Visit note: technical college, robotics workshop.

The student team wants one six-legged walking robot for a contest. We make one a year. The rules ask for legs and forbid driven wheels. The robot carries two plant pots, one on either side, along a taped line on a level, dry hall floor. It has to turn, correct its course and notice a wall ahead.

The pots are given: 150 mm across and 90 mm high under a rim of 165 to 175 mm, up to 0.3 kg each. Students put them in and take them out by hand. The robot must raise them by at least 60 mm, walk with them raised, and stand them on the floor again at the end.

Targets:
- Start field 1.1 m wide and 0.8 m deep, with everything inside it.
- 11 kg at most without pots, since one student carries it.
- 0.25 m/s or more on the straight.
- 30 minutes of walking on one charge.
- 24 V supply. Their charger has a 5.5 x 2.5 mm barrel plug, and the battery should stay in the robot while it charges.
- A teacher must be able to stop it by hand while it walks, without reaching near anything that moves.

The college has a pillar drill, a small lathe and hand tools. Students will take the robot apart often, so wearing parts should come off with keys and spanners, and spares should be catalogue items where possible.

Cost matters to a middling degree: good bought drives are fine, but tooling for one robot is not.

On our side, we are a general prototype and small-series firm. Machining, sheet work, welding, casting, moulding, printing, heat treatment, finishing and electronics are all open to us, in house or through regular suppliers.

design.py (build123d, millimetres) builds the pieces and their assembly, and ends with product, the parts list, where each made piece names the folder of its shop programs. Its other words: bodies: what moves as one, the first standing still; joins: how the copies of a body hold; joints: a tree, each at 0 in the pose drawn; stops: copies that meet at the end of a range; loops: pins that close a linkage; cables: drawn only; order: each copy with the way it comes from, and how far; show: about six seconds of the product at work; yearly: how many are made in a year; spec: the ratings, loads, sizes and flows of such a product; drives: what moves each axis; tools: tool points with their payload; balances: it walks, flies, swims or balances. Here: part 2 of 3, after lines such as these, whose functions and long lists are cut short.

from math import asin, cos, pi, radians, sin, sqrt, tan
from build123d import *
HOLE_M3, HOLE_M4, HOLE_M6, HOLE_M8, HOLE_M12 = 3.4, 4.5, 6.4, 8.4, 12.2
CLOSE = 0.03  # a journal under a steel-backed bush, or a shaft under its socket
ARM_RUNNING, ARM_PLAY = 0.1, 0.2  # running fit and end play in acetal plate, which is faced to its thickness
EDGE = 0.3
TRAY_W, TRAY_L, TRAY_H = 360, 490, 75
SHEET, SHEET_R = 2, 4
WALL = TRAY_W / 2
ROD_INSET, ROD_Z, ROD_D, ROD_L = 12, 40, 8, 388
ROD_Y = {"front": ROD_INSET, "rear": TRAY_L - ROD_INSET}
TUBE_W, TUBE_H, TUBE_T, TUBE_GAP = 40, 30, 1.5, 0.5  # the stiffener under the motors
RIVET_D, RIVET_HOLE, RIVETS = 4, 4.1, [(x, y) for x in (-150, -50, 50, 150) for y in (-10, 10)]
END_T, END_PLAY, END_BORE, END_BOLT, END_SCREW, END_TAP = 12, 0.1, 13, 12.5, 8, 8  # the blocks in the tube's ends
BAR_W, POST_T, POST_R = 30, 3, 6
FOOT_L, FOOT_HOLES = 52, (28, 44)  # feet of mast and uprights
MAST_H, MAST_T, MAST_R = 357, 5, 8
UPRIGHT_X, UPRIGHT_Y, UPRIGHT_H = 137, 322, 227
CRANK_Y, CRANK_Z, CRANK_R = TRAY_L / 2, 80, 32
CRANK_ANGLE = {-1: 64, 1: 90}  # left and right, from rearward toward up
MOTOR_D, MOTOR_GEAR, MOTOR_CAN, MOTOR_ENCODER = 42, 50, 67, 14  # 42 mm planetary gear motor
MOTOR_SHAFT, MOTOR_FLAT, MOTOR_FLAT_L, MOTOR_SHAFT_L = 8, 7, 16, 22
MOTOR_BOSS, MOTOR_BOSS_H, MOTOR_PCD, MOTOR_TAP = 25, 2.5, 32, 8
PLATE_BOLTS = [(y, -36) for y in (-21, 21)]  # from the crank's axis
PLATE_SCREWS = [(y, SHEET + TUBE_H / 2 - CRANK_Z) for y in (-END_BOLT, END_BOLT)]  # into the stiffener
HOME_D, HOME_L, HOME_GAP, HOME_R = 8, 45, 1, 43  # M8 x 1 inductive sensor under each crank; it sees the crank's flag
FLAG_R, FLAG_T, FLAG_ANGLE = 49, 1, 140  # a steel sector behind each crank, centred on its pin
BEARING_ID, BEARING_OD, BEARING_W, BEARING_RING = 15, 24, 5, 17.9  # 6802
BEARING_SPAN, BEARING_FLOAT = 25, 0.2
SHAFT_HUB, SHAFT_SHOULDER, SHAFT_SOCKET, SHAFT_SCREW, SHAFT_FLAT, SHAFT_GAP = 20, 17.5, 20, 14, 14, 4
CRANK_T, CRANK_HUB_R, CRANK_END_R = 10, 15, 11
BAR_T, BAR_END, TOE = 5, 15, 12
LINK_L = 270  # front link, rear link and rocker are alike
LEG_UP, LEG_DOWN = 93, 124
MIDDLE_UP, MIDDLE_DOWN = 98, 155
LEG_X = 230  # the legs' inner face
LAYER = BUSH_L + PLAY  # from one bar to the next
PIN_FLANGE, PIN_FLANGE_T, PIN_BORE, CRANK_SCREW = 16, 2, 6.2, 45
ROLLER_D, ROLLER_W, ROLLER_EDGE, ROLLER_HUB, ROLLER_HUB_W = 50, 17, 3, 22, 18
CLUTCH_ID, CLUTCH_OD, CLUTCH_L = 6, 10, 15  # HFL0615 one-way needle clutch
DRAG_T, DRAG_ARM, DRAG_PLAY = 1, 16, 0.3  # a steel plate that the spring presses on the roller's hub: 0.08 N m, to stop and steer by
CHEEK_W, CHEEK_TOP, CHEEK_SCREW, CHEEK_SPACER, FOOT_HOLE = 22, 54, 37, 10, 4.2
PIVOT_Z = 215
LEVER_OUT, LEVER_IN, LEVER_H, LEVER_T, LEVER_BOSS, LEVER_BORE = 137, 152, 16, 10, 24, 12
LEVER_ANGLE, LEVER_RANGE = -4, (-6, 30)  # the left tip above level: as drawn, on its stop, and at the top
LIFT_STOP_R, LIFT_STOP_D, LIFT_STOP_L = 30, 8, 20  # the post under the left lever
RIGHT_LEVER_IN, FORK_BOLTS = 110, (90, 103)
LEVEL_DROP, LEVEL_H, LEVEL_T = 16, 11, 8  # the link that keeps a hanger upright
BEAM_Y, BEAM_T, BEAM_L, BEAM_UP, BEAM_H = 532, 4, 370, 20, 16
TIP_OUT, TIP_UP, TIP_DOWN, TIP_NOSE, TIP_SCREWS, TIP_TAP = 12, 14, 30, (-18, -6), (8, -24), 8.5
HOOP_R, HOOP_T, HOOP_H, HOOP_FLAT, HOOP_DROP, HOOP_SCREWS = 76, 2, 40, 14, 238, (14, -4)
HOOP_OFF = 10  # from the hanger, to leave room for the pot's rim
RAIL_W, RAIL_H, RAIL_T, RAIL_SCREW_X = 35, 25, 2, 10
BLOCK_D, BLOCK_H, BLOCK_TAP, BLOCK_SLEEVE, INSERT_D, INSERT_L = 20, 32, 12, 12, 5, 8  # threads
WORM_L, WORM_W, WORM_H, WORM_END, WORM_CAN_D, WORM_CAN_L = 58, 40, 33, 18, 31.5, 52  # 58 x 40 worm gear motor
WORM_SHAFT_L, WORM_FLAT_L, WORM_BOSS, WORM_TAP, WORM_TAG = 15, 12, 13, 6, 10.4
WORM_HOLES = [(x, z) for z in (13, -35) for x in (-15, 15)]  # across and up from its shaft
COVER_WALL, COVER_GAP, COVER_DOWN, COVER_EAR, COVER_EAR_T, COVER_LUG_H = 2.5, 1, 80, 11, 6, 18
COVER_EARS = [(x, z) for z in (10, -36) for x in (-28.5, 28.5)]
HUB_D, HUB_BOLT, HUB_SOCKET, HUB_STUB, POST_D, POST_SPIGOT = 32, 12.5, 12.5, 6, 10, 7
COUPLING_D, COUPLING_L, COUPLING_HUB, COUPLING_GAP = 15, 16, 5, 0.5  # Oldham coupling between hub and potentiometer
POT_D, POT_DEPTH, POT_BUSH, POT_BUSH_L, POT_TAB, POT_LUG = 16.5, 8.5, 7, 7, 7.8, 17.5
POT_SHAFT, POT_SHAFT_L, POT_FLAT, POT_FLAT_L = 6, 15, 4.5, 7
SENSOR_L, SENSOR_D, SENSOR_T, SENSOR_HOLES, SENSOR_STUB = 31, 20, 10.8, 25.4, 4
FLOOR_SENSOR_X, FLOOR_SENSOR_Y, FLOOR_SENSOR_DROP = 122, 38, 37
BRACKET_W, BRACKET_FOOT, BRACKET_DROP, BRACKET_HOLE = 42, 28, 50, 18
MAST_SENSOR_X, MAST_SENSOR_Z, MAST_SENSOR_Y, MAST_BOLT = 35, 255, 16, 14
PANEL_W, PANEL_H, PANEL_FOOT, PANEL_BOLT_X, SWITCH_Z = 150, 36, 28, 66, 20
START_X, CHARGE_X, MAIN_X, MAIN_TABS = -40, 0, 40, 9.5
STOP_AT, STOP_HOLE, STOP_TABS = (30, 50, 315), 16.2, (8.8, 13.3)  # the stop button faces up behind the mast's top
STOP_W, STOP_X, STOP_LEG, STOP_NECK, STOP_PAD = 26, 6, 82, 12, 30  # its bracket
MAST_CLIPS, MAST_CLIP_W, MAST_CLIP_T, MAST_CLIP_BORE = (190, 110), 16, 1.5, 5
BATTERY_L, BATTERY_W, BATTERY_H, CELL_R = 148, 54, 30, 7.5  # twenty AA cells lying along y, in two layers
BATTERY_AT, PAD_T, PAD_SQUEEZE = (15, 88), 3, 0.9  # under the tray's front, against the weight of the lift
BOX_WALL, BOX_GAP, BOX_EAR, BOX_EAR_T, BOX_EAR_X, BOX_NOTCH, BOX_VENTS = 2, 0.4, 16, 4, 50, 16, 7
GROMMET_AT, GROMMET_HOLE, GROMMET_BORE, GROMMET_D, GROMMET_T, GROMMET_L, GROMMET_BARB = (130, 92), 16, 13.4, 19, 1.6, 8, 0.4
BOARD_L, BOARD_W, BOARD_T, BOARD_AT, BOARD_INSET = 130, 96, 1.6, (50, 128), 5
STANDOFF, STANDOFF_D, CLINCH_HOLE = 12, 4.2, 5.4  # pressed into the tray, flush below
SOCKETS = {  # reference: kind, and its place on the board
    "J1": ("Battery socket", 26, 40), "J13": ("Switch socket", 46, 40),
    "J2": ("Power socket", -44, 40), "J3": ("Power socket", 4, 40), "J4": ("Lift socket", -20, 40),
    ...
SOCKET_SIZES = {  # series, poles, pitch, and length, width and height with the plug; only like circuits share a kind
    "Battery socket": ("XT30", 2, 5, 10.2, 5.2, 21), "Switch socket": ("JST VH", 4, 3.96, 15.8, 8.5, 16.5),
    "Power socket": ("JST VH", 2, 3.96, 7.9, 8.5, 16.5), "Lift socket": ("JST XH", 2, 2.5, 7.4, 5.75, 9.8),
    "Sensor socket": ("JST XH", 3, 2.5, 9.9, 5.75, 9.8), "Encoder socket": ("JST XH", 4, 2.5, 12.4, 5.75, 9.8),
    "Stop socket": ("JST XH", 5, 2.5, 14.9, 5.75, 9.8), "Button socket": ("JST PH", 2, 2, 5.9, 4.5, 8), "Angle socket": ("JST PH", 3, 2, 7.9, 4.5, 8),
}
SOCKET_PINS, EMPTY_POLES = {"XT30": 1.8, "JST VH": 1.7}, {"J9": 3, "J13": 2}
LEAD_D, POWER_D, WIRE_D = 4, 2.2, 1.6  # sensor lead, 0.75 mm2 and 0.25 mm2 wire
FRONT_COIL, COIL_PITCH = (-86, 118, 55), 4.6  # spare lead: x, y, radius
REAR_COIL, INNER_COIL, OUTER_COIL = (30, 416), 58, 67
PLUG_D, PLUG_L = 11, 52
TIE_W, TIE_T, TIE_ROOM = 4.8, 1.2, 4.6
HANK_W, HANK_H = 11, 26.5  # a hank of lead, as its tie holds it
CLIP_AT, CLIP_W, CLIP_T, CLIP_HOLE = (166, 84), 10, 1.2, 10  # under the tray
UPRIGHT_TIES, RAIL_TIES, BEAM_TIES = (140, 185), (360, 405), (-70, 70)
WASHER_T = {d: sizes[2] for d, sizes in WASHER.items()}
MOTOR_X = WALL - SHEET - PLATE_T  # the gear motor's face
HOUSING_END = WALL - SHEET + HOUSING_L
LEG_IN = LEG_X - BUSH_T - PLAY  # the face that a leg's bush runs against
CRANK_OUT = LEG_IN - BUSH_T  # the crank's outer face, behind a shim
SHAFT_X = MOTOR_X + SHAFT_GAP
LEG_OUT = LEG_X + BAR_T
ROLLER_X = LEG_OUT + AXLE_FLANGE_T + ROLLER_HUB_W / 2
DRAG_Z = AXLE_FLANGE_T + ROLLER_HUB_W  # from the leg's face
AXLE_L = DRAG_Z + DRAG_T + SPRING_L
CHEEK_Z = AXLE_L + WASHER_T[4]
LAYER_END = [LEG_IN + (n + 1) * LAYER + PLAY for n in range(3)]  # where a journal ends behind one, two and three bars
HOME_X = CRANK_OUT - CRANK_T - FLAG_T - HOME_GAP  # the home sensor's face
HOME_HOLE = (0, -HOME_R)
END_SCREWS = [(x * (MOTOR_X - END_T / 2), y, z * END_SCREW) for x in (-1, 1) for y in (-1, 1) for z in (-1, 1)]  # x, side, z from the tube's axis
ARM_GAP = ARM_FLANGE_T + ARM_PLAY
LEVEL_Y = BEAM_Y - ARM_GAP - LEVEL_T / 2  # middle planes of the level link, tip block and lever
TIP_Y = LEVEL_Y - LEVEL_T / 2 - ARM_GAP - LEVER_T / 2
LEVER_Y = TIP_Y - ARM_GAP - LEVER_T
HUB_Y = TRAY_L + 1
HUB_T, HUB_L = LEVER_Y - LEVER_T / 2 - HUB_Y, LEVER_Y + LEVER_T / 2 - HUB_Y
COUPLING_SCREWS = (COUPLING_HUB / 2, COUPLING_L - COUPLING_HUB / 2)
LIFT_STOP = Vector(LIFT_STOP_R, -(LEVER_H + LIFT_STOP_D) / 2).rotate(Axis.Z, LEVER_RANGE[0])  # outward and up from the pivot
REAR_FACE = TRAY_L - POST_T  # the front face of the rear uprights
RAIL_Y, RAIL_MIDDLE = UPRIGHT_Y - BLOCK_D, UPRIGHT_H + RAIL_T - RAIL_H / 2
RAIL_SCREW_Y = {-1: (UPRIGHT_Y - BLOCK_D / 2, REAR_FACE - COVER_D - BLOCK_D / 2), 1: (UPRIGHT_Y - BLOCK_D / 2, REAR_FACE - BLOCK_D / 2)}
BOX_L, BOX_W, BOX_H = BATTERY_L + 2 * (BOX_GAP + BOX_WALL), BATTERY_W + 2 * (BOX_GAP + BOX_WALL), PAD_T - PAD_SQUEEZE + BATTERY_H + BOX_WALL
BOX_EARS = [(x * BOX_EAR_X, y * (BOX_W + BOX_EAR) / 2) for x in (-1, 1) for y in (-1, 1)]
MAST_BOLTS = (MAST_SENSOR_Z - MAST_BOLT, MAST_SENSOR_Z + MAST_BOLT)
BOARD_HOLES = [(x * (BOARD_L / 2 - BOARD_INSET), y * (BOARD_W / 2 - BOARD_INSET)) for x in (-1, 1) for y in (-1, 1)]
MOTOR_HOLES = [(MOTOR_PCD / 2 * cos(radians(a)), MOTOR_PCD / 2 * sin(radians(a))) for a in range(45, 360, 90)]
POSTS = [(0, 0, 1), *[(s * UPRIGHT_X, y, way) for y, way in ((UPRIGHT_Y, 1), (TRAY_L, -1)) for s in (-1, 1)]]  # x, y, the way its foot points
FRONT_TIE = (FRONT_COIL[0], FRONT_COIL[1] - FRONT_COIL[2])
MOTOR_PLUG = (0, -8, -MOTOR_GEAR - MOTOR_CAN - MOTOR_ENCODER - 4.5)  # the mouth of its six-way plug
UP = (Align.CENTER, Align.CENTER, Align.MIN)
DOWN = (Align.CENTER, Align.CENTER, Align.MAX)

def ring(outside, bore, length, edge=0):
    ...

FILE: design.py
def make_crank_gearbox():
    with BuildPart() as box:
        Cylinder(MOTOR_D / 2, MOTOR_GEAR, align=DOWN)
        chamfer(box.edges().filter_by(GeomType.CIRCLE), 0.4)
        with BuildSketch(Plane.XY.offset(-MOTOR_TAP - 1), Plane.XY.offset(2 - MOTOR_GEAR)):  # joints of cover, ring gear and flange
            Circle(MOTOR_D / 2)
            Circle(MOTOR_D / 2 - 0.4, mode=Mode.SUBTRACT)
        extrude(amount=0.5, mode=Mode.SUBTRACT)
        Cylinder(MOTOR_BOSS / 2, MOTOR_BOSS_H, align=UP)
        with Locations(*MOTOR_HOLES):
            Cylinder(4 / 2, MOTOR_TAP, align=DOWN, mode=Mode.SUBTRACT)
        Cylinder(MOTOR_SHAFT / 2 + 0.1, 2 * MOTOR_TAP, mode=Mode.SUBTRACT)
    return box.part


def make_crank_motor():
    with BuildPart() as motor:
        with Locations((0, 0, -MOTOR_GEAR)):
            Cylinder(MOTOR_D / 2 - 0.1, MOTOR_CAN, align=DOWN)
        fillet(motor.edges().group_by(Axis.Z)[0], 1.2)
        with Locations((0, 0, -MOTOR_GEAR - MOTOR_CAN)):  # encoder under its cap
            Cylinder(0.45 * MOTOR_D, MOTOR_ENCODER, align=DOWN)
        with Locations(MOTOR_PLUG):
            Box(15, 5, 5, align=UP)
    return motor.part


def d_shaft(inside, outside, flat):
    with BuildPart() as shaft:
        with Locations((0, 0, -inside)):
            Cylinder(MOTOR_SHAFT / 2, inside + outside, align=UP)
        chamfer(shaft.edges().group_by(Axis.Z)[-1], 0.4)
        with Locations((MOTOR_FLAT, 0, outside)):
            Box(MOTOR_SHAFT, MOTOR_SHAFT, flat, align=DOWN, mode=Mode.SUBTRACT)
    return shaft.part


def make_crank_motor_shaft():
    return d_shaft(MOTOR_TAP, MOTOR_SHAFT_L, MOTOR_FLAT_L)


def make_lift_gearbox():
    """y is up; the motor hangs below."""
    with BuildPart() as box:
        with BuildSketch():
            with Locations((0, WORM_END - WORM_L / 2)):
                RectangleRounded(WORM_W, WORM_L, 3)
        extrude(amount=-WORM_H)
        Cylinder(WORM_BOSS / 2, 1, align=UP)
        Hole(MOTOR_SHAFT / 2 + 0.05)
        with Locations(*WORM_HOLES):
            Cylinder(4 / 2, WORM_TAP, align=DOWN, mode=Mode.SUBTRACT)
    return box.part


def make_lift_motor():
    with BuildPart() as motor:
        with Locations(Location((0, WORM_END - WORM_L, -WORM_H / 2), (90, 0, 0))):
            Cylinder(WORM_CAN_D / 2, WORM_CAN_L, align=UP)
            fillet(motor.edges().group_by(Axis.Y)[0], 1.5)
            Cylinder(WORM_CAN_D / 5, WORM_CAN_L + 2.4, align=UP)  # rear bearing
            with Locations((-WORM_TAG, 0, WORM_CAN_L), (WORM_TAG, 0, WORM_CAN_L)):
                Box(0.5, 2.8, 8, align=UP)  # tags
    return motor.part


def make_lift_motor_shaft():
    return d_shaft(WORM_H, WORM_SHAFT_L, WORM_FLAT_L)


def make_potentiometer():
    with BuildPart() as body:
        Cylinder(POT_D / 2, POT_DEPTH, align=DOWN)
        fillet(body.edges().group_by(Axis.Z)[0], 0.8)
        with Locations((0, -6, -2.6)):
            Box(14, 12.5, 1.4)
        with Locations(*[(x, -POT_LUG / 2, -3.55) for x in (-5, 0, 5)]):
            Box(2.2, POT_LUG, 0.5)  # lugs
        Cylinder(POT_BUSH / 2, POT_BUSH_L, align=UP)
        with Locations((POT_TAB, 0, 0.5)):
            Box(0.9, 2.4, 2)  # stops it turning
        with Locations((0, 0, -1.5)):
            Cylinder(POT_SHAFT / 2 + 0.06, POT_BUSH_L + 2, align=UP, mode=Mode.SUBTRACT)
    return body.part


def make_potentiometer_shaft():
    with BuildPart() as shaft:
        with Locations((0, 0, POT_SHAFT_L)):
            Cylinder(POT_SHAFT / 2, POT_SHAFT_L + 1.4, align=DOWN)
            chamfer(shaft.edges().group_by(Axis.Z)[-1], 0.5)
            with Locations((POT_FLAT, 0)):
                Box(POT_SHAFT, POT_SHAFT, POT_FLAT_L, align=DOWN, mode=Mode.SUBTRACT)
    return shaft.part


def make_coupling():
    # its two hubs and the disc that slides between them are drawn as one
    with BuildPart() as coupling:
        add(ring(COUPLING_D, POT_SHAFT, COUPLING_L, EDGE))
        with BuildSketch(Plane.XY.offset(COUPLING_HUB), Plane.XY.offset(COUPLING_L - COUPLING_HUB - EDGE)):
            Circle(COUPLING_D / 2)
            Circle(COUPLING_D / 2 - 1, mode=Mode.SUBTRACT)
        extrude(amount=EDGE, mode=Mode.SUBTRACT)
        with Locations(*[Plane.YZ * Pos(0, z) for z in COUPLING_SCREWS]):
            Cylinder(3 / 2, COUPLING_D, align=UP, mode=Mode.SUBTRACT)
    return coupling.part


def make_home_sensor():
    """Its face lies on z = 0, and its lead leaves along -z."""
    with BuildPart() as sensor:
        Cylinder(HOME_D / 2, HOME_L, align=DOWN)
        chamfer(sensor.edges().filter_by(GeomType.CIRCLE), 0.6)
    return sensor.part


def make_sensor():
    """It looks along -y; its lead leaves along +x."""
    with BuildPart() as sensor:
        Box(SENSOR_L, SENSOR_D, SENSOR_T)
        fillet(sensor.edges().filter_by(Axis.Z), 1.5)
        with BuildSketch(Plane.XZ.offset(SENSOR_D / 2)):  # lenses of lamp and receiver
            with GridLocations(9, 0, 2, 1):
                Circle(3.5)
        extrude(amount=0.4)
        with Locations(Location((SENSOR_L / 2, SENSOR_D / 4, 0), (0, 90, 0))):
            Cylinder(2.8, SENSOR_STUB, align=UP)
        with GridLocations(SENSOR_HOLES, 0, 2, 1):
            Hole(3.2 / 2)
    return sensor.part


def make_battery():
    with BuildPart() as pack:
        Box(BATTERY_L, BATTERY_W, BATTERY_H, align=UP)
        fillet(pack.edges().filter_by(Axis.Y), CELL_R)
    return pack.part


def make_socket(kind):
    # socket and plug are drawn as one, without their pins
    _, poles, pitch, length, width, height = SOCKET_SIZES[kind]
    with BuildPart() as socket:
        Box(length, width, 0.7 * height, align=UP)
        Box((poles - 1) * pitch + 3.2, width - 1.6, height, align=UP)  # the plug in it
        with Locations((0, 0.4 - width / 2, 0)):
            Box(2, 0.8, height, align=UP)  # its key
    return socket.part


def make_inline_plug():
    with BuildPart() as plug:
        Cylinder(PLUG_D / 2, PLUG_L, align=UP)
        fillet(plug.edges().filter_by(GeomType.CIRCLE), 2.5)
        with BuildSketch(Plane.XY.offset(PLUG_L / 2)):  # where plug and socket part
            Circle(PLUG_D / 2)
            Circle(PLUG_D / 2 - 0.5, mode=Mode.SUBTRACT)
        extrude(amount=0.6, mode=Mode.SUBTRACT)
    return plug.part


def tie(*half, rod=0):
    """A cable tie, drawn tight round what has this half outline, and round a rod at the origin; its head lies at +x."""
    with BuildSketch() as room:
        Polygon(*[(x, -y) for x, y in half], *half[::-1], align=None)
        if rod:
            Circle(rod / 2)
    with BuildPart() as band:
        with BuildSketch():
            offset(room.sketch, TIE_T)
            with Locations((half[-1][0] + 0.2, 0)):
                Rectangle(4, 5, align=(Align.MIN, Align.CENTER))  # its head
            add(room.sketch, mode=Mode.SUBTRACT)
        extrude(amount=TIE_W / 2, both=True)
    return band.part


def bar_tie(width, height):
    return tie((-width / 2, height / 2), (width / 2, max(height, TIE_ROOM) / 2), (width / 2 + TIE_ROOM, TIE_ROOM / 2))


def make_tray_tie():
    return tie((0, HANK_W / 2), (HANK_H, HANK_W / 2))


def make_rod_tie():
    return tie((-2.4, 3.2), (ROD_D, HANK_W), (HANK_H, HANK_W), rod=ROD_D)


def make_cable_clip():
    """The lead runs along y through the origin; the tab lies under the face z = r."""
    radius = LEAD_D / 2 + CLIP_T
    with BuildPart() as clip:
        with BuildSketch(Plane.XZ):
            Circle(radius)
            with Locations((0, radius)):
                Rectangle(CLIP_HOLE + CLIP_W / 2, 2 * CLIP_T, align=(Align.MIN, Align.MAX))
            Circle(LEAD_D / 2, mode=Mode.SUBTRACT)
        extrude(amount=CLIP_W / 2, both=True)
        with Locations((CLIP_HOLE, 0)):
            Hole(HOLE_M4 / 2)
    return clip.part


def make_mast_clip():
    """It sticks on z = 0, and the wires run along y."""
    radius = MAST_CLIP_BORE / 2 + CLIP_T
    with BuildPart() as clip:
        Box(MAST_CLIP_W, MAST_CLIP_W, MAST_CLIP_T, align=UP)
        with BuildSketch(Plane.XZ):
            with Locations((0, MAST_CLIP_T + MAST_CLIP_BORE / 2)):
                Circle(radius)
                Circle(MAST_CLIP_BORE / 2, mode=Mode.SUBTRACT)
        extrude(amount=CLIP_W / 4, both=True)
    return clip.part


def make_upright_tie():
    return bar_tie(BAR_W, POST_T)


def make_rail_tie():
    return bar_tie(RAIL_W, RAIL_H)


def make_beam_tie():
    return bar_tie(BEAM_T, BEAM_H)


def make_stop_button():
    with BuildPart() as body:
        Cylinder(10, 5, align=UP)
        fillet(body.edges().group_by(Axis.Z)[-1], 1.2)
        Cylinder(8, 9.5, align=DOWN)
        with Locations((0, 0, 5)):
            Cylinder(6.7, 10, mode=Mode.SUBTRACT)
    return body.part


def make_stop_button_head():
    with BuildPart() as head:
        with Locations((0, 0, 27)):
            Cylinder(15, 14, align=DOWN)
            fillet(head.edges().group_by(Axis.Z)[-1], 7)
            Cylinder(6.55, 22.8, align=DOWN)
    return head.part


def make_stop_button_contacts():
    with BuildPart() as contacts:
        with Locations((0, 0, -9.5)):
            Box(20, 20, 6, align=DOWN)
            fillet(contacts.edges().filter_by(Axis.Z), 2)
            Box(17.3, 17.8, 18.5, align=DOWN)
        with Locations((0, 0, -28)):
            with GridLocations(*STOP_TABS, 2, 2):
                Box(2.8, 0.5, 6, align=DOWN)  # two tabs for each contact
    return contacts.part


def make_charging_socket():
    """For a 5.5 x 2.5 barrel plug."""
    with BuildPart() as socket:
        Cylinder(6.9, 2, align=UP)
        chamfer(socket.edges().group_by(Axis.Z)[-1], 0.5)
        Cylinder(6, 14, align=DOWN)
        with Locations((0, 0, -8)):
            Cylinder(3.15, 10, align=UP, mode=Mode.SUBTRACT)
            Cylinder(1.25, 9, align=UP)
        with Locations((0, 0, -14), (4, 0, -14)):
            Box(0.4, 2.2, 4.5, align=DOWN)  # tags of pin and sleeve
    return socket.part


def make_main_switch():
    with BuildPart() as switch:
        Box(29, 17.5, 20, align=DOWN)
        chamfer(switch.edges().group_by(Axis.Z)[0], 1.2)
        Cylinder(6, 12, align=UP)
        with Locations((0, 0, 3)):
            Cylinder(4.4, 12, align=UP, mode=Mode.SUBTRACT)
        with Locations(*[(x * MAIN_TABS, 0, -20) for x in (-1, 0, 1)]):
            Box(0.8, 6.3, 8, align=DOWN)  # tabs
    return switch.part


def make_main_switch_lever():
    with BuildPart() as handle:
        with Locations(Location((0, 0, 7.8), (0, -13, 0))):
            Sphere(4.3)
            Cone(2, 3, 18.7, align=UP)
            with Locations((0, 0, 18.7)):
                Sphere(3.05)
    return handle.part


def make_start_button():
    with BuildPart() as body:
        Cylinder(7, 1.5, align=UP)
        chamfer(body.edges().group_by(Axis.Z)[-1], 0.8)
        Cylinder(6, 12, align=DOWN)
        Cylinder(5, 18, align=DOWN)
        with Locations((-2.5, 0, -18), (2.5, 0, -18)):
            Box(0.5, 2.2, 5, align=DOWN)  # tabs
        with Locations((0, 0, -2.5)):
            Cylinder(4.6, 9, align=UP, mode=Mode.SUBTRACT)
    return body.part


def make_start_button_cap():
    with BuildPart() as cap:
        with Locations((0, 0, -1)):
            Cylinder(4.5, 2.8, align=UP)
        fillet(cap.edges().group_by(Axis.Z)[-1], 0.25)
    return cap.part


# ================================================================ the linkage's geometry
X, Y, Z = Vector(1, 0, 0), Vector(0, 1, 0), Vector(0, 0, 1)
SIDES = {-1: "left", 1: "right"}


def knee(a, from_a, b, from_b):
    """The upper of the two points in a side plane that lie from_a from a and from_b from b."""
    span, along = (b - a).length, (b - a).normalized()
    run = (from_a**2 - from_b**2 + span**2) / (2 * span)
    rise = X.cross(along) * sqrt(from_a**2 - run**2)
    return a + along * run + (rise if rise.Z > 0 else -rise)


def linkage(angle):
    """Each leg's top, pivot and roller, in the plane x = 0, at this angle of the crank."""
    pin = Vector(0, CRANK_Y + CRANK_R * cos(radians(angle)), CRANK_Z + CRANK_R * sin(radians(angle)))
    rods = {end: Vector(0, y, ROD_Z) for end, y in ROD_Y.items()}
    legs = {end: (knee(rod, LEG_UP, pin, LINK_L), rod, LEG_DOWN) for end, rod in rods.items()}
    legs["middle"] = (knee(pin, MIDDLE_UP, rods["rear"], LINK_L), pin, MIDDLE_DOWN)
    return {end: (top, pivot, pivot + (pivot - top).normalized() * down) for end, (top, pivot, down) in legs.items()}


def stance():
    """Sets the chassis on the floor: at these crank angles it stands on both left corner rollers and the right rear one."""
    a, b, c = (linkage(CRANK_ANGLE[s])[end][2] + X * s * ROLLER_X for s, end in ((-1, "front"), (1, "rear"), (-1, "rear")))
    up = (b - a).cross(c - a).normalized()
    lean = abs(up.X)
    drop = (ROLLER_D / 2 - ROLLER_EDGE) * sqrt(1 - lean**2) + (ROLLER_W / 2 - ROLLER_EDGE) * lean + ROLLER_EDGE
    return Location(Plane(up * (a.dot(up) - drop), X - up * up.X, up)).inverse()


STANCE = stance()
LEVER_PIVOT = {s: Vector(s * UPRIGHT_X, 0, PIVOT_Z) for s in SIDES}
LEVER_WAY = {-1: Vector(-cos(radians(LEVER_ANGLE)), 0, sin(radians(LEVER_ANGLE)))}  # from pivot to tip
MIDDLE_PIN = LEVER_PIVOT[-1] - LEVER_WAY[-1] * LEVER_IN
LEVER_WAY[1] = (LEVER_PIVOT[1] - MIDDLE_PIN).normalized()

# ================================================================ putting it together
PLACES, BODIES, JOINS, JOINTS, LOOPS, DRIVES, TOOLS, CABLES = {}, {"frame": []}, [], [], [], [], [], []


def spot(point):
    """A point of the chassis frame, on the floor."""
    return list((STANCE * Pos(point)).position)


def way(direction):
    return list((STANCE * Pos(direction)).position - STANCE.position)


def fit(piece, origin, z=Z, x=None, body="frame"):
    """Places a copy with its own z and x along these directions, and gives its name."""
    x = x if x is not None else (Y if abs(z.X) > 0.9 else X)
    PLACES.setdefault(piece, []).append(STANCE * Location(Plane(origin, x, z)))
    name = f"{piece}-{len(PLACES[piece])}"
    BODIES.setdefault(body, []).append(name)
    return name


def put(names, side=Z, travel=40):
    """A step of the assembly: the copies come from that side."""
    return {"put": [names] if isinstance(names, str) else list(names), "from": way(side), "travel": travel}


def put_round(names, *moves):
    """A step whose way in has several moves, given from the copy's place outward."""
    return {"put": [names] if isinstance(names, str) else list(names), "path": [way(move) for move in moves]}


def group(name, steps, side, travel):
    return [{"group": name, "steps": steps}, put("@" + name, side, travel)]


def screw(kind, d, length, head, out, body="frame"):
    """A screw whose head bears at head and faces out."""
    return put(fit(f"{kind} screw M{d}x{length}", head, out, body=body), out, length + 2)


def bolt(kind, d, length, head, out, grip, body="frame"):
    """A screw through grip, with its lock nut."""
    return [screw(kind, d, length, head, out, body), put(fit(f"Lock nut M{d}", head - out * grip, -out, body=body), -out, length - grip + 2)]


def washer(d, seat, out, body="frame"):
    return put(fit(f"Washer M{d}", seat, out, body=body), out, 12)


def washed_bolt(d, length, seat, out, grip, body):
    """A cap screw through grip from the face at seat, with a large washer under its head and one under its lock nut."""
    cap, nut = bolt("Cap", d, length, seat + out * WASHER_T[d], out, grip + 2 * WASHER_T[d], body)
    return [washer(d, seat, out, body), cap, washer(d, seat - out * grip, -out, body), nut]


def hinge(name, on, at, axis, **more):
    JOINTS.append({"name": name, "type": "hinge", "on": on, "moves": name, "at": spot(at), "axis": way(axis), **more})


def floor_bolts(points, grip):
    return [step for x, y in points for step in bolt("Pan", 4, 12 if grip <= SHEET + POST_T else 16, Vector(x, y, 0), -Z, grip)]


def sensor_on(piece, face, out, lead, looks):
    """A sensor on a bracket's face, with its two bolts."""
    middle = face + out * SENSOR_T / 2
    steps = [put(fit(piece, middle, looks.cross(lead), lead), out)]
    for s in (-1, 1):
        steps += bolt("Pan", 3, 20, face + out * SENSOR_T + lead * s * SENSOR_HOLES / 2, out, SENSOR_T + SHEET)
    return steps


def button(name, at, out, travel):
    JOINTS.append({"name": name, "type": "slide", "on": "frame", "moves": name, "at": spot(at), "axis": way(-out), "range": [0, travel]})


def build_stop():
    """The stop button, which a palm strikes from above, clear of the linkages and the lift."""
    at = Vector(STOP_AT)
    button("stop button", at, Z, 4)
    return group("stop bracket", [
        put(fit("Stop bracket", Vector(STOP_X, MAST_T + SHEET, at.Z), -Z, -X)),
        put([fit("Stop button", at), fit("Stop button head", at, body="stop button")]),
        put(fit("Stop button nut", at - Z * POST_T, -Z), -Z),
        put(fit("Stop button contacts", at), -Z),
    ], Y, 40)


def build_stiffener():
    middle = Vector(0, CRANK_Y, SHEET + TUBE_H / 2)
    steps = [put(fit("Stiffener", middle)), *[put(fit("Stiffener end", middle + X * s * (MOTOR_X - END_T / 2), X * s), X * s, 20) for s in SIDES]]
    steps += [screw("Pan", 4, 8, middle + Vector(x, side * TUBE_W / 2, z), Y * side) for x, side, z in END_SCREWS]
    return [*group("stiffener", steps, Z, 90), put([fit("Blind rivet", Vector(x, CRANK_Y + y), -Z) for x, y in RIVETS], -Z, 15)]


def build_frame():
    tray = fit("Tray", Vector())
    standoffs = [fit("Standoff", Vector(*BOARD_AT) + Vector(hole)) for hole in BOARD_HOLES]
    nuts = [fit("Clinch nut M4", Vector(*BATTERY_AT, SHEET) + Vector(ear)) for ear in BOX_EARS]
    JOINS.extend([fastener, tray, "press"] for fastener in standoffs + nuts)
    steps = [put(tray), put(standoffs, -Z, 20), put(nuts, Z, 10), *build_stiffener()]
    for piece, (x, y, foot) in zip(("Mast", "Upright", "Upright", "Motor upright", "Upright"), POSTS):
        grip = SHEET + (MAST_T if piece == "Mast" else POST_T)
        steps += [put(fit(piece, Vector(x, y, SHEET), Z, X * foot), Z, 90), *floor_bolts([(x, y + foot * hole) for hole in FOOT_HOLES], grip)]
    for s in SIDES:
        heel = Vector(s * FLOOR_SENSOR_X, FLOOR_SENSOR_Y, 0)
        steps.append(put(fit("Floor bracket", heel, -Z, X), -Z))
        for x in (-MAST_BOLT, MAST_BOLT):
            steps += bolt("Pan", 4, 12, heel + Vector(x, -BRACKET_HOLE, SHEET), Z, 2 * SHEET)
        steps += sensor_on("Floor sensor", heel - Vector(0, SHEET, FLOOR_SENSOR_DROP), -Y, X * s, -Z)
    heel = Vector(MAST_SENSOR_X, MAST_T, MAST_SENSOR_Z)
    steps += [put(fit("Mast bracket", heel, Y, -Z), Y), *build_stop()]
    for z in MAST_BOLTS:
        steps += bolt("Pan", 4, 20, Vector(0, 0, z), -Y, MAST_T + SHEET + POST_T)
    return steps + sensor_on("Mast sensor", heel + Y * MAST_SENSOR_Y, X, -Z, -Y)


START_AT, CHARGE_AT, MAIN_AT = (Vector(x, TRAY_L, SHEET + SWITCH_Z) for x in (START_X, CHARGE_X, MAIN_X))


def build_panel():
    back = Y * SHEET
    steps = [
        put(fit("Switch panel", Vector(0, TRAY_L, SHEET), Z, -X)),
        put(fit("Charging socket", CHARGE_AT, Y), Y),
        put(fit("Charging socket nut", CHARGE_AT - back, -Y), -Y),
        put([fit("Start button", START_AT, Y), fit("Start button cap", START_AT, Y, body="start button")], Y),
        put(fit("Start button nut", START_AT - back, -Y), -Y),
        put_round([fit("Main switch", MAIN_AT - back, Y), fit("Main switch lever", MAIN_AT - back, Y, body="main switch")], -Y * 13, X * 2.5, -Y * 25),
        put(fit("Main switch nut", MAIN_AT, Y), Y),
    ]
    button("start button", START_AT, Y, 1.5)
    hinge("main switch", "frame", MAIN_AT - back + Y * 7.8, -Z, range=[0, 26], holds_by=["Main switch-1", "Main switch lever-1"])
    return group("switch panel", steps, Z, 90) + floor_bolts([(s * PANEL_BOLT_X, TRAY_L - BRACKET_HOLE) for s in SIDES], 2 * SHEET)


def build_rods():
    """Each rod runs through both walls into two stub axles, in whose sockets it is set with retaining compound."""
    steps = []
    for end, y in ROD_Y.items():
        middle = Vector(0, y, ROD_Z)
        rod = fit("Cross rod", middle, X)
        left, right = (fit(f"{end.title()} stub axle", middle + X * s * WALL, X * s, Z) for s in SIDES)
        nuts = [fit("Thin nut M12", middle + X * s * (WALL - SHEET), -X * s, Z) for s in SIDES]
        JOINS.extend([stub, rod, "glue"] for stub in (left, right))
        steps += [put(left, -X), put(nuts[0], X), put(nuts[1], -X), put(rod, X, ROD_L), put(right, X)]
    return steps


def build_drive(s):
    """A gear motor and a crank shaft in two bearings of its own, built on the motor plate."""
    out, crank, axis = X * s, f"{SIDES[s]} crank", Vector(0, CRANK_Y, CRANK_Z)
    throw = (linkage(CRANK_ANGLE[s])["middle"][1] - axis).normalized()
    at = lambda x: axis + out * x
    gearbox, motor_shaft = fit("Crank gearbox", at(MOTOR_X), out, -Y * s), fit("Crank motor shaft", at(MOTOR_X), out, -throw, crank)
    shaft, housing = fit("Crank shaft", at(SHAFT_X), out, -throw, crank), fit("Bearing housing", at(WALL - SHEET), out, -Z)
    # the shaft's set screw is started first, and tightened from below through the housing, with the crank up
    set_screw = fit("Set screw M5x8", at(SHAFT_X + SHAFT_SCREW) - throw * (MOTOR_FLAT - MOTOR_SHAFT / 2 + 8), -throw, body=crank)
    seats = (HOUSING_END - BEARING_W - BEARING_SPAN, HOUSING_END - BEARING_W)
    bearings = [[fit("Bearing inner ring", at(x), out, body=crank), fit("Bearing outer ring", at(x), out)] for x in seats]
    steps = [
        put(fit("Motor plate", at(MOTOR_X), out, Y * s)),
        put([gearbox, fit("Crank motor", at(MOTOR_X), out, -Y * s), motor_shaft], -out),
        put(housing, out),
        *group(f"{crank} shaft", [put(shaft), put(bearings[0], -out), put(bearings[1], out), put(set_screw, -throw, 20)], out, 50),
    ]
    for y, z in MOTOR_HOLES:  # the washers also keep the outer bearing in its seat
        seat = at(HOUSING_END) + Vector(0, y, z)
        steps += [washer(4, seat, out), screw("Cap", 4, 45, seat + out * WASHER_T[4], out)]
    steps += [
        put(fit("Crank spacer", at(HOUSING_END), out, body=crank), out),
        put(fit("Crank flag", at(CRANK_OUT - CRANK_T - FLAG_T), out, throw, crank), out),
        put(fit("Crank", at(CRANK_OUT - CRANK_T), out, throw, crank), out),
        put(fit("Set screw M5x8", at(CRANK_OUT - CRANK_T / 2) - throw * (SHAFT_FLAT - BEARING_ID / 2 + 8), -throw, body=crank), -throw, 20),
    ]
    JOINS.extend([inner, shaft, "press"] for inner, _ in bearings)
    hinge(crank, "frame", at(HOUSING_END), X)
    DRIVES.append({"joint": crank, "by": [gearbox, motor_shaft], "rated": 2.7, "peak": 3.2, "speed": 660, "brake": False})
    steps = group(f"{SIDES[s]} drive", steps, Z, 110)
    steps += [screw("Pan", 4, 16, at(WALL) + Vector(0, y, z), out) for y, z in PLATE_SCREWS]
    for y, z in PLATE_BOLTS:
        hole = Vector(0, y, z)
        steps.append(screw("Pan", 4, 16, at(WALL) + hole, out))
        steps.append(put_round(fit("Lock nut M4", at(MOTOR_X) + hole, -out), -out * 16, Y * y / 3, Z * 100))
    home = Vector(0, *HOME_HOLE)  # it answers while the crank's pin is low
    return steps + [put_round(fit("Home sensor", at(HOME_X) + home, out), -out * (HOME_L + 10), -Y * MOTOR_D, Z * 100), put(fit("Thin nut M8", at(WALL) + home, out), out)]


def bar_with_bushes(piece, body, out, layer, eyes, toward):
    """A bar in its layer, from the first eye toward a point, with a bush pressed into each eye."""
    inside = out * (LEG_X + layer * LAYER)
    bar = fit(piece, eyes[0] + inside + out * BAR_T / 2, out, (toward - eyes[0]).normalized(), body)
    bushes = [fit("Bush" if layer else "Leg bush", eye + inside, -out, body=body) for eye in eyes]
    JOINS.extend([bush, bar, "press"] for bush in bushes)
    return [put(bar), put(bushes, -out, 15)]


def build_leg(s, end, pivot, foot):
    """A leg with its roller, which grips on the push and rolls forward against its pad."""
    out, leg, roller = X * s, f"{SIDES[s]} {end} leg", f"{SIDES[s]} {end} roller"
    down = (foot - pivot).normalized()
    face, upper = foot + out * LEG_OUT, -down * CHEEK_SCREW
    middle = foot + out * ROLLER_X
    wheel, clutch = fit("Roller", middle, X, body=roller), fit("Roller clutch", middle - X * CLUTCH_L / 2, X, body=roller)
    JOINS.append([clutch, wheel, "press"])
    pad = fit("Drag pad", face + out * DRAG_Z, out, down, leg)
    hinge(roller, leg, middle, X, holds_by=[pad, wheel])  # all six clutches lock against rolling rearward; the hinge turns both ways
    steps = bar_with_bushes("Middle leg" if end == "middle" else "Outer leg", leg, out, 0, [pivot], foot) + [
        put([fit("Roller axle", face, out, down, leg), fit("Cheek spacer", face + upper, out, body=leg)], out),
        put("@" + roller, out),
        put(pad, out),
        put(fit("Drag spring", face + out * (DRAG_Z + DRAG_T), out, body=leg), out),
        washer(4, face + out * AXLE_L, out, leg),
        put(fit("Cheek", face + out * CHEEK_Z, out, down, leg), out),
    ]
    for hole in (face, face + upper):
        steps += [screw("Plated", 4, 50, hole + out * (CHEEK_Z + SHEET), out, leg), put(fit("Flange nut M4", hole - out * BAR_T, -out, body=leg), -out, 22)]
    return [{"group": roller, "steps": [put(wheel), put(clutch, X, 20)]}, *group(leg, steps, out, 90)]


def build_side(s):
    """Three legs and three links on one crank."""
    out, name, legs = X * s, SIDES[s], linkage(CRANK_ANGLE[s])
    pin, rear_rod, crank = legs["middle"][1], legs["rear"][1], f"{name} crank"
    steps = []
    for end in ROD_Y:
        rod = legs[end][1]
        hinge(f"{name} {end} leg", "frame", rod + out * (LEG_X + BAR_T / 2), X)
        steps.append(put(fit("Leg spacer", rod + out * LEG_IN, -out), out, 90))
    steps.append(put(fit("Shim", pin + out * CRANK_OUT, out, body=crank), out))
    hinge(f"{name} middle leg", crank, pin + out * (LEG_X + BAR_T / 2), X)
    for end, (_, pivot, foot) in legs.items():
        steps += build_leg(s, end, pivot, foot)
    links = (("front link", "front", crank, pin, 1), ("rocker", "middle", "frame", rear_rod, 1), ("rear link", "rear", crank, pin, 2))
    for link, end, on, root, layer in links:
        body, leg, top = f"{name} {link}", f"{name} {end} leg", legs[end][0]
        plane, sleeve_end = out * (LEG_X + layer * LAYER + BAR_T / 2), LAYER_END[layer] + PIN_FLANGE_T
        hinge(body, on, root + plane, X)
        LOOPS.append({"between": [leg, body], "at": spot(top + plane), "axis": way(X)})
        steps.append(put(fit(("Shim", "Link spacer")[layer - 1], top + out * LEG_OUT, out, body=leg), out))
        steps += group(body, bar_with_bushes("Link", body, out, layer, [root, top], top), out, 50)
        steps.append(put(fit(("Short pivot sleeve", "Long pivot sleeve")[layer - 1], top + out * sleeve_end, -out, body=leg), out))
        steps += bolt("Cap", 6, (25, 35)[layer - 1], top + out * sleeve_end, out, sleeve_end - LEG_X, leg)
    head = pin + out * (LAYER_END[2] + PIN_FLANGE_T)
    steps += [put(fit("Crank pin sleeve", head, -out, body=crank), out), *bolt("Cap", 6, CRANK_SCREW, head, out, abs(head.X) - CRANK_OUT + CRANK_T + FLAG_T, crank)]
    for end, x in zip(ROD_Y, LAYER_END):
        seat = legs[end][1] + out * x
        steps += [put(fit("Washer M6", seat, out), out), put(fit("Lock nut M6", seat + out * WASHER_T[6], out), out)]
    return steps


def pressed(piece, host, seat, out, body):
    """A small sleeve, pressed into the host's face at seat."""
    name = fit(piece, seat, out, body=body)
    JOINS.append([name, host, "press"])
    return put(name, out, 16)


def arm_pivot(seat, out, link, host, body):
    """The bolt through such a sleeve, which keeps the link on it."""
    journal = ARM_GAP + link + ARM_PLAY
    return washed_bolt(3, 30 if host == LEVER_T else 25, seat + out * journal, out, journal + host, body)


def lever_tip(s):
    return LEVER_PIVOT[s] + LEVER_WAY[s] * LEVER_OUT + Y * TIP_Y


def rail_block(s, face):
    """A block on an upright's front face; a metal sleeve in it takes its bolt's pull."""
    front = LEVER_PIVOT[s] + Y * (face - BLOCK_D)
    block = fit("Rail block", Vector(s * UPRIGHT_X, face - BLOCK_D / 2, UPRIGHT_H))
    return [put(block, -Y), put(fit("Block sleeve", front, Y), -Y, 25), washer(6, front, -Y)]

def build_gantry():
    """Lift motor, cover and the blocks for the rails."""
    face = LEVER_PIVOT[-1] + Y * REAR_FACE
    gearbox = fit("Lift gearbox", face, Y, -X)
    shaft = fit("Lift motor shaft", face, Y, LEVER_WAY[-1].cross(Y) * -1, "lift")
    steps = [put([gearbox, fit("Lift motor", face, Y, -X), shaft], -Y)]
    steps += [screw("Cap", 4, 8, face + Vector(x, POST_T, z), Y) for x, z in WORM_HOLES[:2]]
    post = face + Vector(-LIFT_STOP.X, POST_T, LIFT_STOP.Y)
    steps += [put(fit("Lift stop", post, Y), Y), *bolt("Cap", 4, 30, post + Y * LIFT_STOP_L, Y, LIFT_STOP_L + POST_T)]
    cover = fit("Motor cover", face, -Y, X)
    inserts = [fit("Insert M4", Vector(x - UPRIGHT_X, RAIL_SCREW_Y[-1][1], UPRIGHT_H)) for x in (-RAIL_SCREW_X, RAIL_SCREW_X)]
    JOINS.extend([insert, cover, "press"] for insert in inserts)  # they are melted in
    steps += group("motor cover", [put(cover), put(inserts)], -Y, 50)
    for x, z in COVER_EARS:
        steps += bolt("Cap", 3, 16, face + Vector(x, -COVER_EAR_T, z), -Y, COVER_EAR_T + POST_T)
    for s in SIDES:
        steps += rail_block(s, UPRIGHT_Y) + bolt("Plated", 6, 35, LEVER_PIVOT[s] + Y * (RAIL_Y - WASHER_T[6]), -Y, WASHER_T[6] + BLOCK_D + POST_T)
    steps += [*rail_block(1, REAR_FACE), screw("Cap", 6, 80, LEVER_PIVOT[1] + Y * (REAR_FACE - BLOCK_D - WASHER_T[6]), -Y)]
    hinge("lift", "frame", LEVER_PIVOT[-1] + Y * LEVER_Y, Y, range=[limit - LEVER_ANGLE for limit in LEVER_RANGE])
    DRIVES.append({"joint": "lift", "by": [gearbox, shaft], "rated": 3.5, "peak": 5, "speed": 60, "brake": True})  # no brake, but a self-locking worm
    return steps


def build_levers():
    """Both levers, joined by pin and fork."""
    left, right, half = LEVER_PIVOT[-1], LEVER_PIVOT[1], Y * LEVER_T / 2
    flat, plane = LEVER_WAY[-1].cross(Y) * -1, Y * LEVER_Y
    arm, pin = fit("Left lever", left + plane, Y, LEVER_WAY[-1], "lift"), MIDDLE_PIN + plane - half
    steps = [
        put(fit("Lever hub", left + Y * HUB_Y, Y, flat, "lift"), Y),
        put(fit("Set screw M4x10", left + Y * (HUB_Y + HUB_T / 2) + flat * (MOTOR_FLAT - MOTOR_SHAFT / 2 + 10), flat, body="lift"), flat, 20),
        *group("left lever", [put(arm), pressed("Lever sleeve", arm, pin, -Y, "lift")], Y, 40),
    ]
    for s in SIDES:
        seat = left + plane + half + LEVER_WAY[-1] * s * HUB_BOLT
        steps += [washer(3, seat, Y, "lift"), screw("Cap", 3, 20, seat + Y * WASHER_T[3], Y, "lift")]
    coupling = left + plane + half + Y * COUPLING_GAP
    steps += [
        put(fit("Coupling", coupling, Y, Z, "lift"), Y),
        put(fit("Set screw M3x4", coupling + Y * COUPLING_SCREWS[0] + Z * ((POT_SHAFT - CLOSE) / 2 + 4), body="lift"), Z, 10),
        put(fit("Lever axle", right + Y * TRAY_L, Y), Y, 60),
        put(fit("Right lever", right + plane, Y, LEVER_WAY[1], "right lever"), Y, 60),
        put(fit("Lever spacer", right + plane + half + Y * ARM_PLAY, Y), Y),
        *[washer(4, right + plane - half - LEVER_WAY[1] * r, -Y, "right lever") for r in FORK_BOLTS],
        put(fit("Fork", right + plane - Y * (LEVER_T + WASHER_T[4]), Y, -LEVER_WAY[1], "right lever"), -Y),
    ]
    for r in FORK_BOLTS:
        steps += washed_bolt(4, 30, right + plane - half - Y * (LEVER_T + WASHER_T[4]) - LEVER_WAY[1] * r, -Y, 2 * LEVER_T + WASHER_T[4], "right lever")
    hinge("right lever", "frame", right + plane, Y)
    LOOPS.append({"between": ["right lever", "lift"], "type": "slot", "at": spot(MIDDLE_PIN + plane - Y * LEVER_T), "axis": way(Y), "along": way(LEVER_WAY[1])})
    return steps + arm_pivot(pin, -Y, LEVER_T, LEVER_T, "lift")


def build_beam():
    """The cross beam with potentiometer and level links; it goes on from the rear, over both hangers' pins."""
    left, back = LEVER_PIVOT[-1], Y * (BEAM_Y + BEAM_T)
    beam = fit("Cross beam", Vector(0, BEAM_Y + BEAM_T / 2, PIVOT_Z), -Y, X)
    aside = [
        put(beam),
        put([fit("Potentiometer", left + back, -Y, Z), fit("Potentiometer shaft", left + back, -Y, Z, "lift")], Y),
        put(fit("Potentiometer nut", left + Y * BEAM_Y, -Y), -Y),
    ]
    for s, name in SIDES.items():
        root = LEVER_PIVOT[s] - Z * LEVEL_DROP
        aside += [pressed("Beam sleeve", beam, root + Y * BEAM_Y, -Y, "frame"), put(fit("Level link", root + Y * LEVEL_Y, Y, LEVER_WAY[s], f"{name} level link"), -Y)]
        aside += arm_pivot(root + Y * BEAM_Y, -Y, LEVEL_T, BEAM_T, "frame")
        hinge(f"{name} level link", "frame", root + Y * LEVEL_Y, Y)
    posts = [left + Vector(x, 0, z) for x, z in WORM_HOLES[2:]]
    steps = [put([fit("Beam post", at + Y * TRAY_L, Y) for at in posts], Y), *group("cross beam", aside, Y, 60)]
    for at in posts:
        steps += [washer(4, at + back, Y), screw("Cap", 4, 55, at + back + Y * WASHER_T[4], Y)]
    steps += [washer(6, LEVER_PIVOT[1] + back, Y), put(fit("Lock nut M6", LEVER_PIVOT[1] + back + Y * WASHER_T[6], Y), Y)]
    flat = left + Vector(0, HUB_Y + HUB_L + COUPLING_GAP + COUPLING_SCREWS[1], POT_FLAT - POT_SHAFT / 2)
    steps.append(put(fit("Set screw M3x4", flat + Z * 4, body="lift"), Z, 10))
    for s, name in SIDES.items():
        steps += arm_pivot(lever_tip(s) + Y * LEVER_T / 2 - Z * LEVEL_DROP, Y, LEVEL_T, LEVER_T, f"{name} hanger")
    return steps


def build_rail(s):
    top = Vector(s * UPRIGHT_X, 0, UPRIGHT_H + RAIL_T)
    screws = [screw("Pan", 4, 12, top + Vector(x, y), Z) for x in (-RAIL_SCREW_X, RAIL_SCREW_X) for y in RAIL_SCREW_Y[s]]
    return [put(fit(f"{SIDES[s].title()} rail", top + Y * RAIL_Y)), *screws]


def build_hanger(s):
    """Tip block, hanger and hoop; lever and level link make a parallelogram that keeps them upright."""
    out, name, body = X * s, SIDES[s], f"{SIDES[s]} hanger"
    tip = lever_tip(s)
    face, front, rear = tip + out * TIP_OUT, tip - Y * LEVER_T / 2, tip + Y * LEVER_T / 2 - Z * LEVEL_DROP
    back, block = face + out * (BAR_T + HOOP_OFF) - Z * HOOP_DROP, fit("Tip block", tip, -Y * s, out, body)
    steps = [put(block), pressed("Lever sleeve", block, front, -Y, body), pressed("Level sleeve", block, rear, Y, body)]
    steps.append(put(fit(f"{name.title()} hanger", face, out, Z, body), out))
    steps += [screw("Cap", 3, 12, face + out * BAR_T + Z * z, out, body) for z in TIP_SCREWS]
    band = fit(f"{name.title()} hoop", back, out, Z, body)
    steps += [put([fit("Hoop spacer", back + Z * z, -out, body=body) for z in HOOP_SCREWS], out, 10), put(band, out)]
    for z in HOOP_SCREWS:
        steps += bolt("Pan", 3, 25, back + out * HOOP_T + Z * z, out, HOOP_T + HOOP_OFF + BAR_T, body)
    hinge(body, "lift" if s < 0 else "right lever", tip, Y)
    LOOPS.append({"between": [body, f"{name} level link"], "at": spot(rear + Y * (ARM_GAP + LEVEL_T / 2)), "axis": way(Y)})
    # its load is a pot 150 across and 90 high under a rim of 165 to 175, which is set in by hand
    TOOLS.append({"on": band, "at": spot(back + out * (HOOP_T + HOOP_R)), "payload_kg": 0.3})
    return group(body, steps, Y, 40) + arm_pivot(front, -Y, LEVER_T, LEVER_T, body)


BOARD_ORIGIN = Vector(*BOARD_AT, STANDOFF)
BATTERY_ORIGIN = Vector(*BATTERY_AT, BOX_WALL - BOX_H)


def build_electrics():
    board = fit("Control board", BOARD_ORIGIN)
    sockets = [fit(kind, BOARD_ORIGIN + Vector(x, y, BOARD_T)) for kind, x, y in SOCKETS.values()]
    JOINS.extend([socket, board, "solder"] for socket in sockets)
    steps = group("board", [put(board), put(sockets)], Z, 110)
    steps += [screw("Pan", 3, 6, BOARD_ORIGIN + Vector(x, y, BOARD_T), Z) for x, y in BOARD_HOLES]
    grommet, pad = fit("Grommet", Vector(GROMMET_AT)), fit("Battery pad", Vector(BATTERY_AT), -Z)
    JOINS.extend([[grommet, "Tray-1", "snap"], [pad, "Tray-1", "glue"]])  # the pad is self-adhesive
    steps += [put(grommet, Z, 10), put(pad, -Z)]
    steps += group("battery box", [put(fit("Battery box", Vector(BATTERY_AT))), put(fit("Battery", BATTERY_ORIGIN))], -Z, 50)
    for ear in BOX_EARS:
        seat = Vector(*BATTERY_AT, -BOX_EAR_T) + Vector(ear)
        steps += [washer(4, seat, -Z), screw("Pan", 4, 10, seat - Z * WASHER_T[4], -Z)]
    return steps


def cable(d, finish, starts, leaves, via, ends, enters=-Z):
    """Wires that run side by side, from the terminals at starts through the points via to those at ends."""
    line = [sum(starts, Vector()) / len(starts), *map(Vector, via), sum(ends, Vector()) / len(ends)]
    ways = [((b - a).normalized() + (c - b).normalized()).normalized() for a, b, c in zip(line, line[1:], line[2:])]
    spread = 0.52 * d / sin(pi / len(starts)) if len(starts) > 1 else 0
    for n, (start, end) in enumerate(zip(starts, ends)):
        side, run = X + Y + Z, [(start, leaves)]
        for point, ahead in zip(line[1:], ways):
            side = (side - ahead * side.dot(ahead)).normalized()
            run.append((point + side.rotate(Axis(Vector(), ahead), 360 * n / len(starts)) * spread, ahead))
        CABLES.append({"d": d, "finish": finish, "through": [["frame", spot(point), way(ahead)] for point, ahead in [*run, (end, enters)]]})


def coil(x, y, radius, z, first, last):
    """Points of a hank of lead, wound from the first angle to the last; each turn lies a little beside the one below."""
    angles = range(first, last, 45 if last > first else -45)
    radii = [radius + 0.7 * LEAD_D * cos(radians(a - first) / 2) for a in angles]
    return [(x + r * cos(radians(a)), y + r * sin(radians(a)), z + COIL_PITCH * abs(a - first) / 360) for a, r in zip(angles, radii)]


def row(middle, step, count):
    return [middle + step * (n - (count - 1) / 2) for n in range(count)]


def poles(reference):
    """Where the wires enter the plug in one of the board's sockets."""
    kind, x, y = SOCKETS[reference]
    _, count, pitch, _, _, height = SOCKET_SIZES[kind]
    mouths = row(BOARD_ORIGIN + Vector(x, y, BOARD_T + height), X * pitch, count)
    return [mouth for pole, mouth in enumerate(mouths, 1) if pole != EMPTY_POLES.get(reference)]


def on_rail(side):
    return [(side * (UPRIGHT_X + (RAIL_W + TIE_ROOM) / 2), y, RAIL_MIDDLE) for y in RAIL_TIES[::-1]]


def in_clip(side):
    return [(side * CLIP_AT[0], CLIP_AT[1] + y * CLIP_W, -LEAD_D / 2 - CLIP_T) for y in (-1.4, -0.5, 0.5, 1.4)]


ON_UPRIGHT = [(UPRIGHT_X + (BAR_W + TIE_ROOM) / 2, UPRIGHT_Y + POST_T / 2, z) for z in (*UPRIGHT_TIES[::-1], 95)]
ON_BEAM = [(x, BEAM_Y + BEAM_T + TIE_ROOM / 2, PIVOT_Z + BEAM_UP - BEAM_H / 2) for x in BEAM_TIES]
ON_MAST = [(0, MAST_T + MAST_CLIP_T + MAST_CLIP_BORE / 2, z + end * CLIP_W) for z in MAST_CLIPS for end in (1, 0, -1)]
WAYS = {  # the points that each lead passes; a socket's name stands for the wires that end in it
    "left floor sensor": [
        (-163, 40, -20), (-166, 55, -7), *in_clip(-1), (-168, 118, -5), (-177, 140, -6), (-188, 150, 9), (-189, 138, 32), (-189, 105, 58), (-193, 74, 76),
        (-174, 51, 83), (-152, 63, 54), (-153, 92, 20), *coil(*FRONT_COIL, 7, 135, -1350), (-72, 168, 35)],
    "right floor sensor": [
        (163, 40, -20), (166, 55, -7), *in_clip(1), (173, 122, -7), (188, 137, 10), (190, 108, 36), (189, 36, 54), (189, 2, 72), (189, -19, 101), (189, 0, 128), (189, 44, 134),
        (189, 99, 123), (189, 159, 102), (187, 205, 103), (184, 245, 117), (166, 285, 118), (135, 306, 106), (110, 335, 88), (102, 368, 60), (94, 394, 44),
        *coil(*REAR_COIL, INNER_COIL, 50, 0, 990), (40, 352, 68), (90, 332, 52), (118, 290, 36), (146, 240, 39)],
    "mast sensor": [
        (37, 18, 214), (22, -4, 208), (2, -11, 190), (-18, -10, 160), (-50, -1, 140), (-72, 25, 126), (-92, 64, 120), (-110, 116, 115),
        (-109, 177, 112), (-98, 245, 108), (-78, 310, 94), (-48, 375, 64), *coil(*REAR_COIL, OUTER_COIL, 50, 180, -900), (-32, 422, 68)],
    "left motor": [(-20, 239, 88), (2, 222, 84), (28, 190, 78), (36, 162, 68)],
    "right motor": [(20, 240, 92), (18, 238, 110), (46, 236, 118), (84, 234, 108), (96, 220, 86)],
    "J1": [(114, 89, -14), (127, 91.5, -11), (*GROMMET_AT, 1), (135, 93, 18), (154, 100, 31), (164, 118, 32), (158, 138, 46), (134, 164, 64), (102, 184, 64), (80, 174, 54)],
    "J2": [(-40, 107, 49), (-52, 130, 50), (-32, 158, 50), (-4, 167, 48)],
    "J3": [(29, 163, 56), (32, 148, 54), (48, 150, 54), (54, 164, 46)],
    "J4": [
        (-133, 454, 88), (-112, 440, 106), (-108, 452, 145), (-110, 450, 178), (-126, 438, 196), (-151, 432, 196), (-159, 421, 210), *on_rail(-1),
        (-159, 338, 210), (-153, 331, 188), (-137, 329, 150), (-134, 329, 70), (-114, 328, 42), (-90, 286, 42), (-40, 246, 42), (14, 204, 46), (29, 176, 44)],
    "J5": [(-14, 246, 82), (-4, 212, 66), (-10, 166, 58), (0, 138, 40)],
    "J6": [(16, 246, 80), (13, 206, 64), (16, 164, 50), (20, 137, 38)],
    "J7": [
        (-96, 539, 224), *ON_BEAM, (104, 540, 225), (122, 543, 204), (130, 537, 180), (149, 510, 175), (159, 476, 186), (159, 438, 207), *on_rail(1),
        (157, 334, 213), *ON_UPRIGHT, (152, 308, 52), (110, 268, 47), (66, 214, 44), (44, 176, 44), (38, 139, 40)],
    "J8": [(-56, 436, 22), (-98, 396, 16), (-104, 330, 26), (-112, 270, 42), (-108, 214, 46), (-76, 196, 48), (-30, 196, 54), (30, 184, 90), (56, 150, 66), (50, 135, 40)],
    "J9": [(28, 48, 264), (15, 30, 232), *ON_MAST, (3, 15, 80), (22, 36, 64), (62, 72, 60), (93, 104, 54), (100, 112, 40)],
    "J10": [(136, 122, 22), (126, 90, 24), (100, 72, 40), (60, 76, 52), (39, 84, 44)],
    "J11": [(74, 436, 86), (78, 385, 84), (62, 320, 84), (62, 282, 106), (84, 240, 116), (116, 200, 82), (131, 170, 58), (122, 126, 46), (92, 94, 48), (62, 87, 44)],
    "J12": [(-46, 70, 40), (-80, 76, 38), (-112, 105, 22), (-100, 145, 14), (-66, 142, 14), (-56, 108, 24), (-52, 72, 33), (-22, 58, 22), (40, 60, 20), (70, 66, 36), (76, 80, 42)],
    "J13": [(32, 424, 20), (84, 396, 16), (106, 356, 22), (104, 296, 34), (104, 272, 37), (106, 245, 40), (104, 205, 48), (97, 176, 50)],
    "J14": [(-146, 243, 48), (-126, 222, 48), (-80, 212, 56), (-30, 208, 64), (20, 200, 100), (62, 160, 80), (62, 135, 42)],
    "J15": [(146, 243, 48), (128, 218, 50), (112, 180, 72), (86, 146, 62), (77, 134, 40)],
    "charging socket": [(27, 448, 26), (14, 443, 28), (2, 452, 25)],
}


def build_wiring():
    black, yellow, red = "black plastic", "#e2cc2c plastic", "#c8283c plastic"
    steps = []

    def to_socket(socket, d, finish, starts, leaves):
        cable(d, finish, starts, leaves, WAYS[socket], poles(socket))

    # each sensor's own lead ends in a plug, from which three wires go on to the board
    low = Vector(FLOOR_SENSOR_X + SENSOR_L / 2 + SENSOR_STUB, FLOOR_SENSOR_Y - SHEET - SENSOR_T / 2, SENSOR_D / 4 - FLOOR_SENSOR_DROP)
    high = Vector(MAST_SENSOR_X + SENSOR_T / 2, MAST_T + MAST_SENSOR_Y + SENSOR_D / 4, MAST_SENSOR_Z - SENSOR_L / 2 - SENSOR_STUB)
    for sensor, start, leaves, plug, along, socket in (
        ("left floor sensor", low - X * 2 * low.X, -X, Vector(-44, 140, 39), Vector(1, -5, 0).normalized(), "J12"),
        ("right floor sensor", low, X, Vector(152, 194, 44), Vector(-1, -5, -2).normalized(), "J10"),
        ("mast sensor", high, -Z, Vector(-4, 450, 74), Vector(5, 0, 1).normalized(), "J11"),
    ):
        across = along.cross(Z).normalized()
        steps.append(put(fit("Inline plug", plug, along, across), Z, 15))
        cable(LEAD_D, black, [start], leaves, WAYS[sensor], [plug], along)
        to_socket(socket, WIRE_D, yellow, row(plug + along * PLUG_L, across * WIRE_D, 3), along)
    for s in SIDES:
        steps.append(put(fit("Cable clip", Vector(s * CLIP_AT[0], CLIP_AT[1], -LEAD_D / 2 - CLIP_T), Z, -X * s), -Z))
        steps += bolt("Pan", 4, 12, Vector(s * (CLIP_AT[0] - CLIP_HOLE), CLIP_AT[1], -2 * CLIP_T), -Z, 2 * CLIP_T + SHEET)

    # crank motors: two wires for the motor, through a plug, four for its encoder, and three for the crank's home sensor
    for s, plug, along, power, encoder, home in (
        (-1, Vector(20, 143, 61), Vector(-7, -5, -2).normalized(), "J2", "J5", "J14"),
        (1, Vector(80, 207, 76), Vector(-7, -6, -3).normalized(), "J3", "J6", "J15"),
    ):
        pins = row(Vector(s * (MOTOR_X + MOTOR_PLUG[2]), CRANK_Y, CRANK_Z - MOTOR_PLUG[1]), Y * 2.5, 6)
        across = along.cross(Z).normalized()
        steps.append(put(fit("Motor lead plug", plug, along, across), Z, 15))
        cable(POWER_D, yellow, pins[:2], -X * s, WAYS[f"{SIDES[s]} motor"], row(plug, across * POWER_D, 2), along)
        to_socket(power, POWER_D, yellow, row(plug + along * PLUG_L, across * POWER_D, 2), along)
        to_socket(encoder, WIRE_D, yellow, pins[2:], -X * s)
        to_socket(home, WIRE_D, yellow, row(Vector(s * (HOME_X - HOME_L), CRANK_Y, CRANK_Z - HOME_R), Y * WIRE_D, 3), -X * s)

    # lift motor and potentiometer: each is tied along a rail and comes down a front upright
    to_socket("J4", WIRE_D, black, row(LEVER_PIVOT[-1] + Vector(0, REAR_FACE - WORM_H / 2, WORM_END - WORM_L - WORM_CAN_L - 8), X * 2 * WORM_TAG, 2), -Z)
    to_socket("J7", WIRE_D, black, row(LEVER_PIVOT[-1] + Vector(POT_LUG, BEAM_Y + BEAM_T + 3.55), Z * 5, 3), X)
    ties = [("Upright tie", "Upright-2", Vector(UPRIGHT_X, UPRIGHT_Y + POST_T / 2, z), Z, X) for z in UPRIGHT_TIES]
    ties += [("Rail tie", f"{name.title()} rail-1", Vector(s * UPRIGHT_X, y, RAIL_MIDDLE), Y, X * s) for s, name in SIDES.items() for y in RAIL_TIES]
    ties += [("Beam tie", "Cross beam-1", Vector(x, BEAM_Y + BEAM_T / 2, z), X, Y) for x, _, z in ON_BEAM]
    ties += [("Tray tie", "Tray-1", Vector(*FRONT_TIE), X, Z), ("Rod tie", "Cross rod-2", Vector(REAR_COIL[0], ROD_Y["rear"], ROD_Z), X, Z)]
    for piece, bar, at, along, side in ties:
        band = fit(piece, at, along, side)
        JOINS.append([band, bar, "tie"])  # held by its ratchet, not by a knot
        steps.append({"put": [band], "in_place": "tied"})

    # buttons: the stop button's four wires come down the mast's back
    clips = [fit("Mast clip", Vector(0, MAST_T, z), Y) for z in MAST_CLIPS]
    JOINS.extend([clip, "Mast-1", "glue"] for clip in clips)  # self-adhesive
    steps.append(put(clips, Y, 10))
    to_socket("J8", WIRE_D, yellow, row(START_AT - Y * 23, X * 5, 2), -Y)
    to_socket("J9", WIRE_D, black, [tab for block in row(Vector(STOP_AT) - Z * 34, X * STOP_TABS[0], 2) for tab in row(block, Y * STOP_TABS[1], 2)], -Z)

    # battery and main switch: the switch puts the battery's plus on the board or, when off, on the charging socket
    off, common, on = row(MAIN_AT - Y * (SHEET + 28), X * MAIN_TABS, 3)
    pin, barrel = CHARGE_AT - Y * 18.5, CHARGE_AT + Vector(4, -18.5)
    cable(POWER_D, red, [off], -Y, WAYS["charging socket"], [pin], Y)
    to_socket("J13", POWER_D, red, [barrel, common, on], -Y)
    CABLES[-3]["finish"] = black  # the charging socket's minus
    to_socket("J1", POWER_D, red, row(BATTERY_ORIGIN + Vector(BATTERY_L / 2, 0, BATTERY_H - BOX_NOTCH / 2), Y * 4, 2), X)
    CABLES[-2]["finish"] = black  # the battery's minus
    return steps
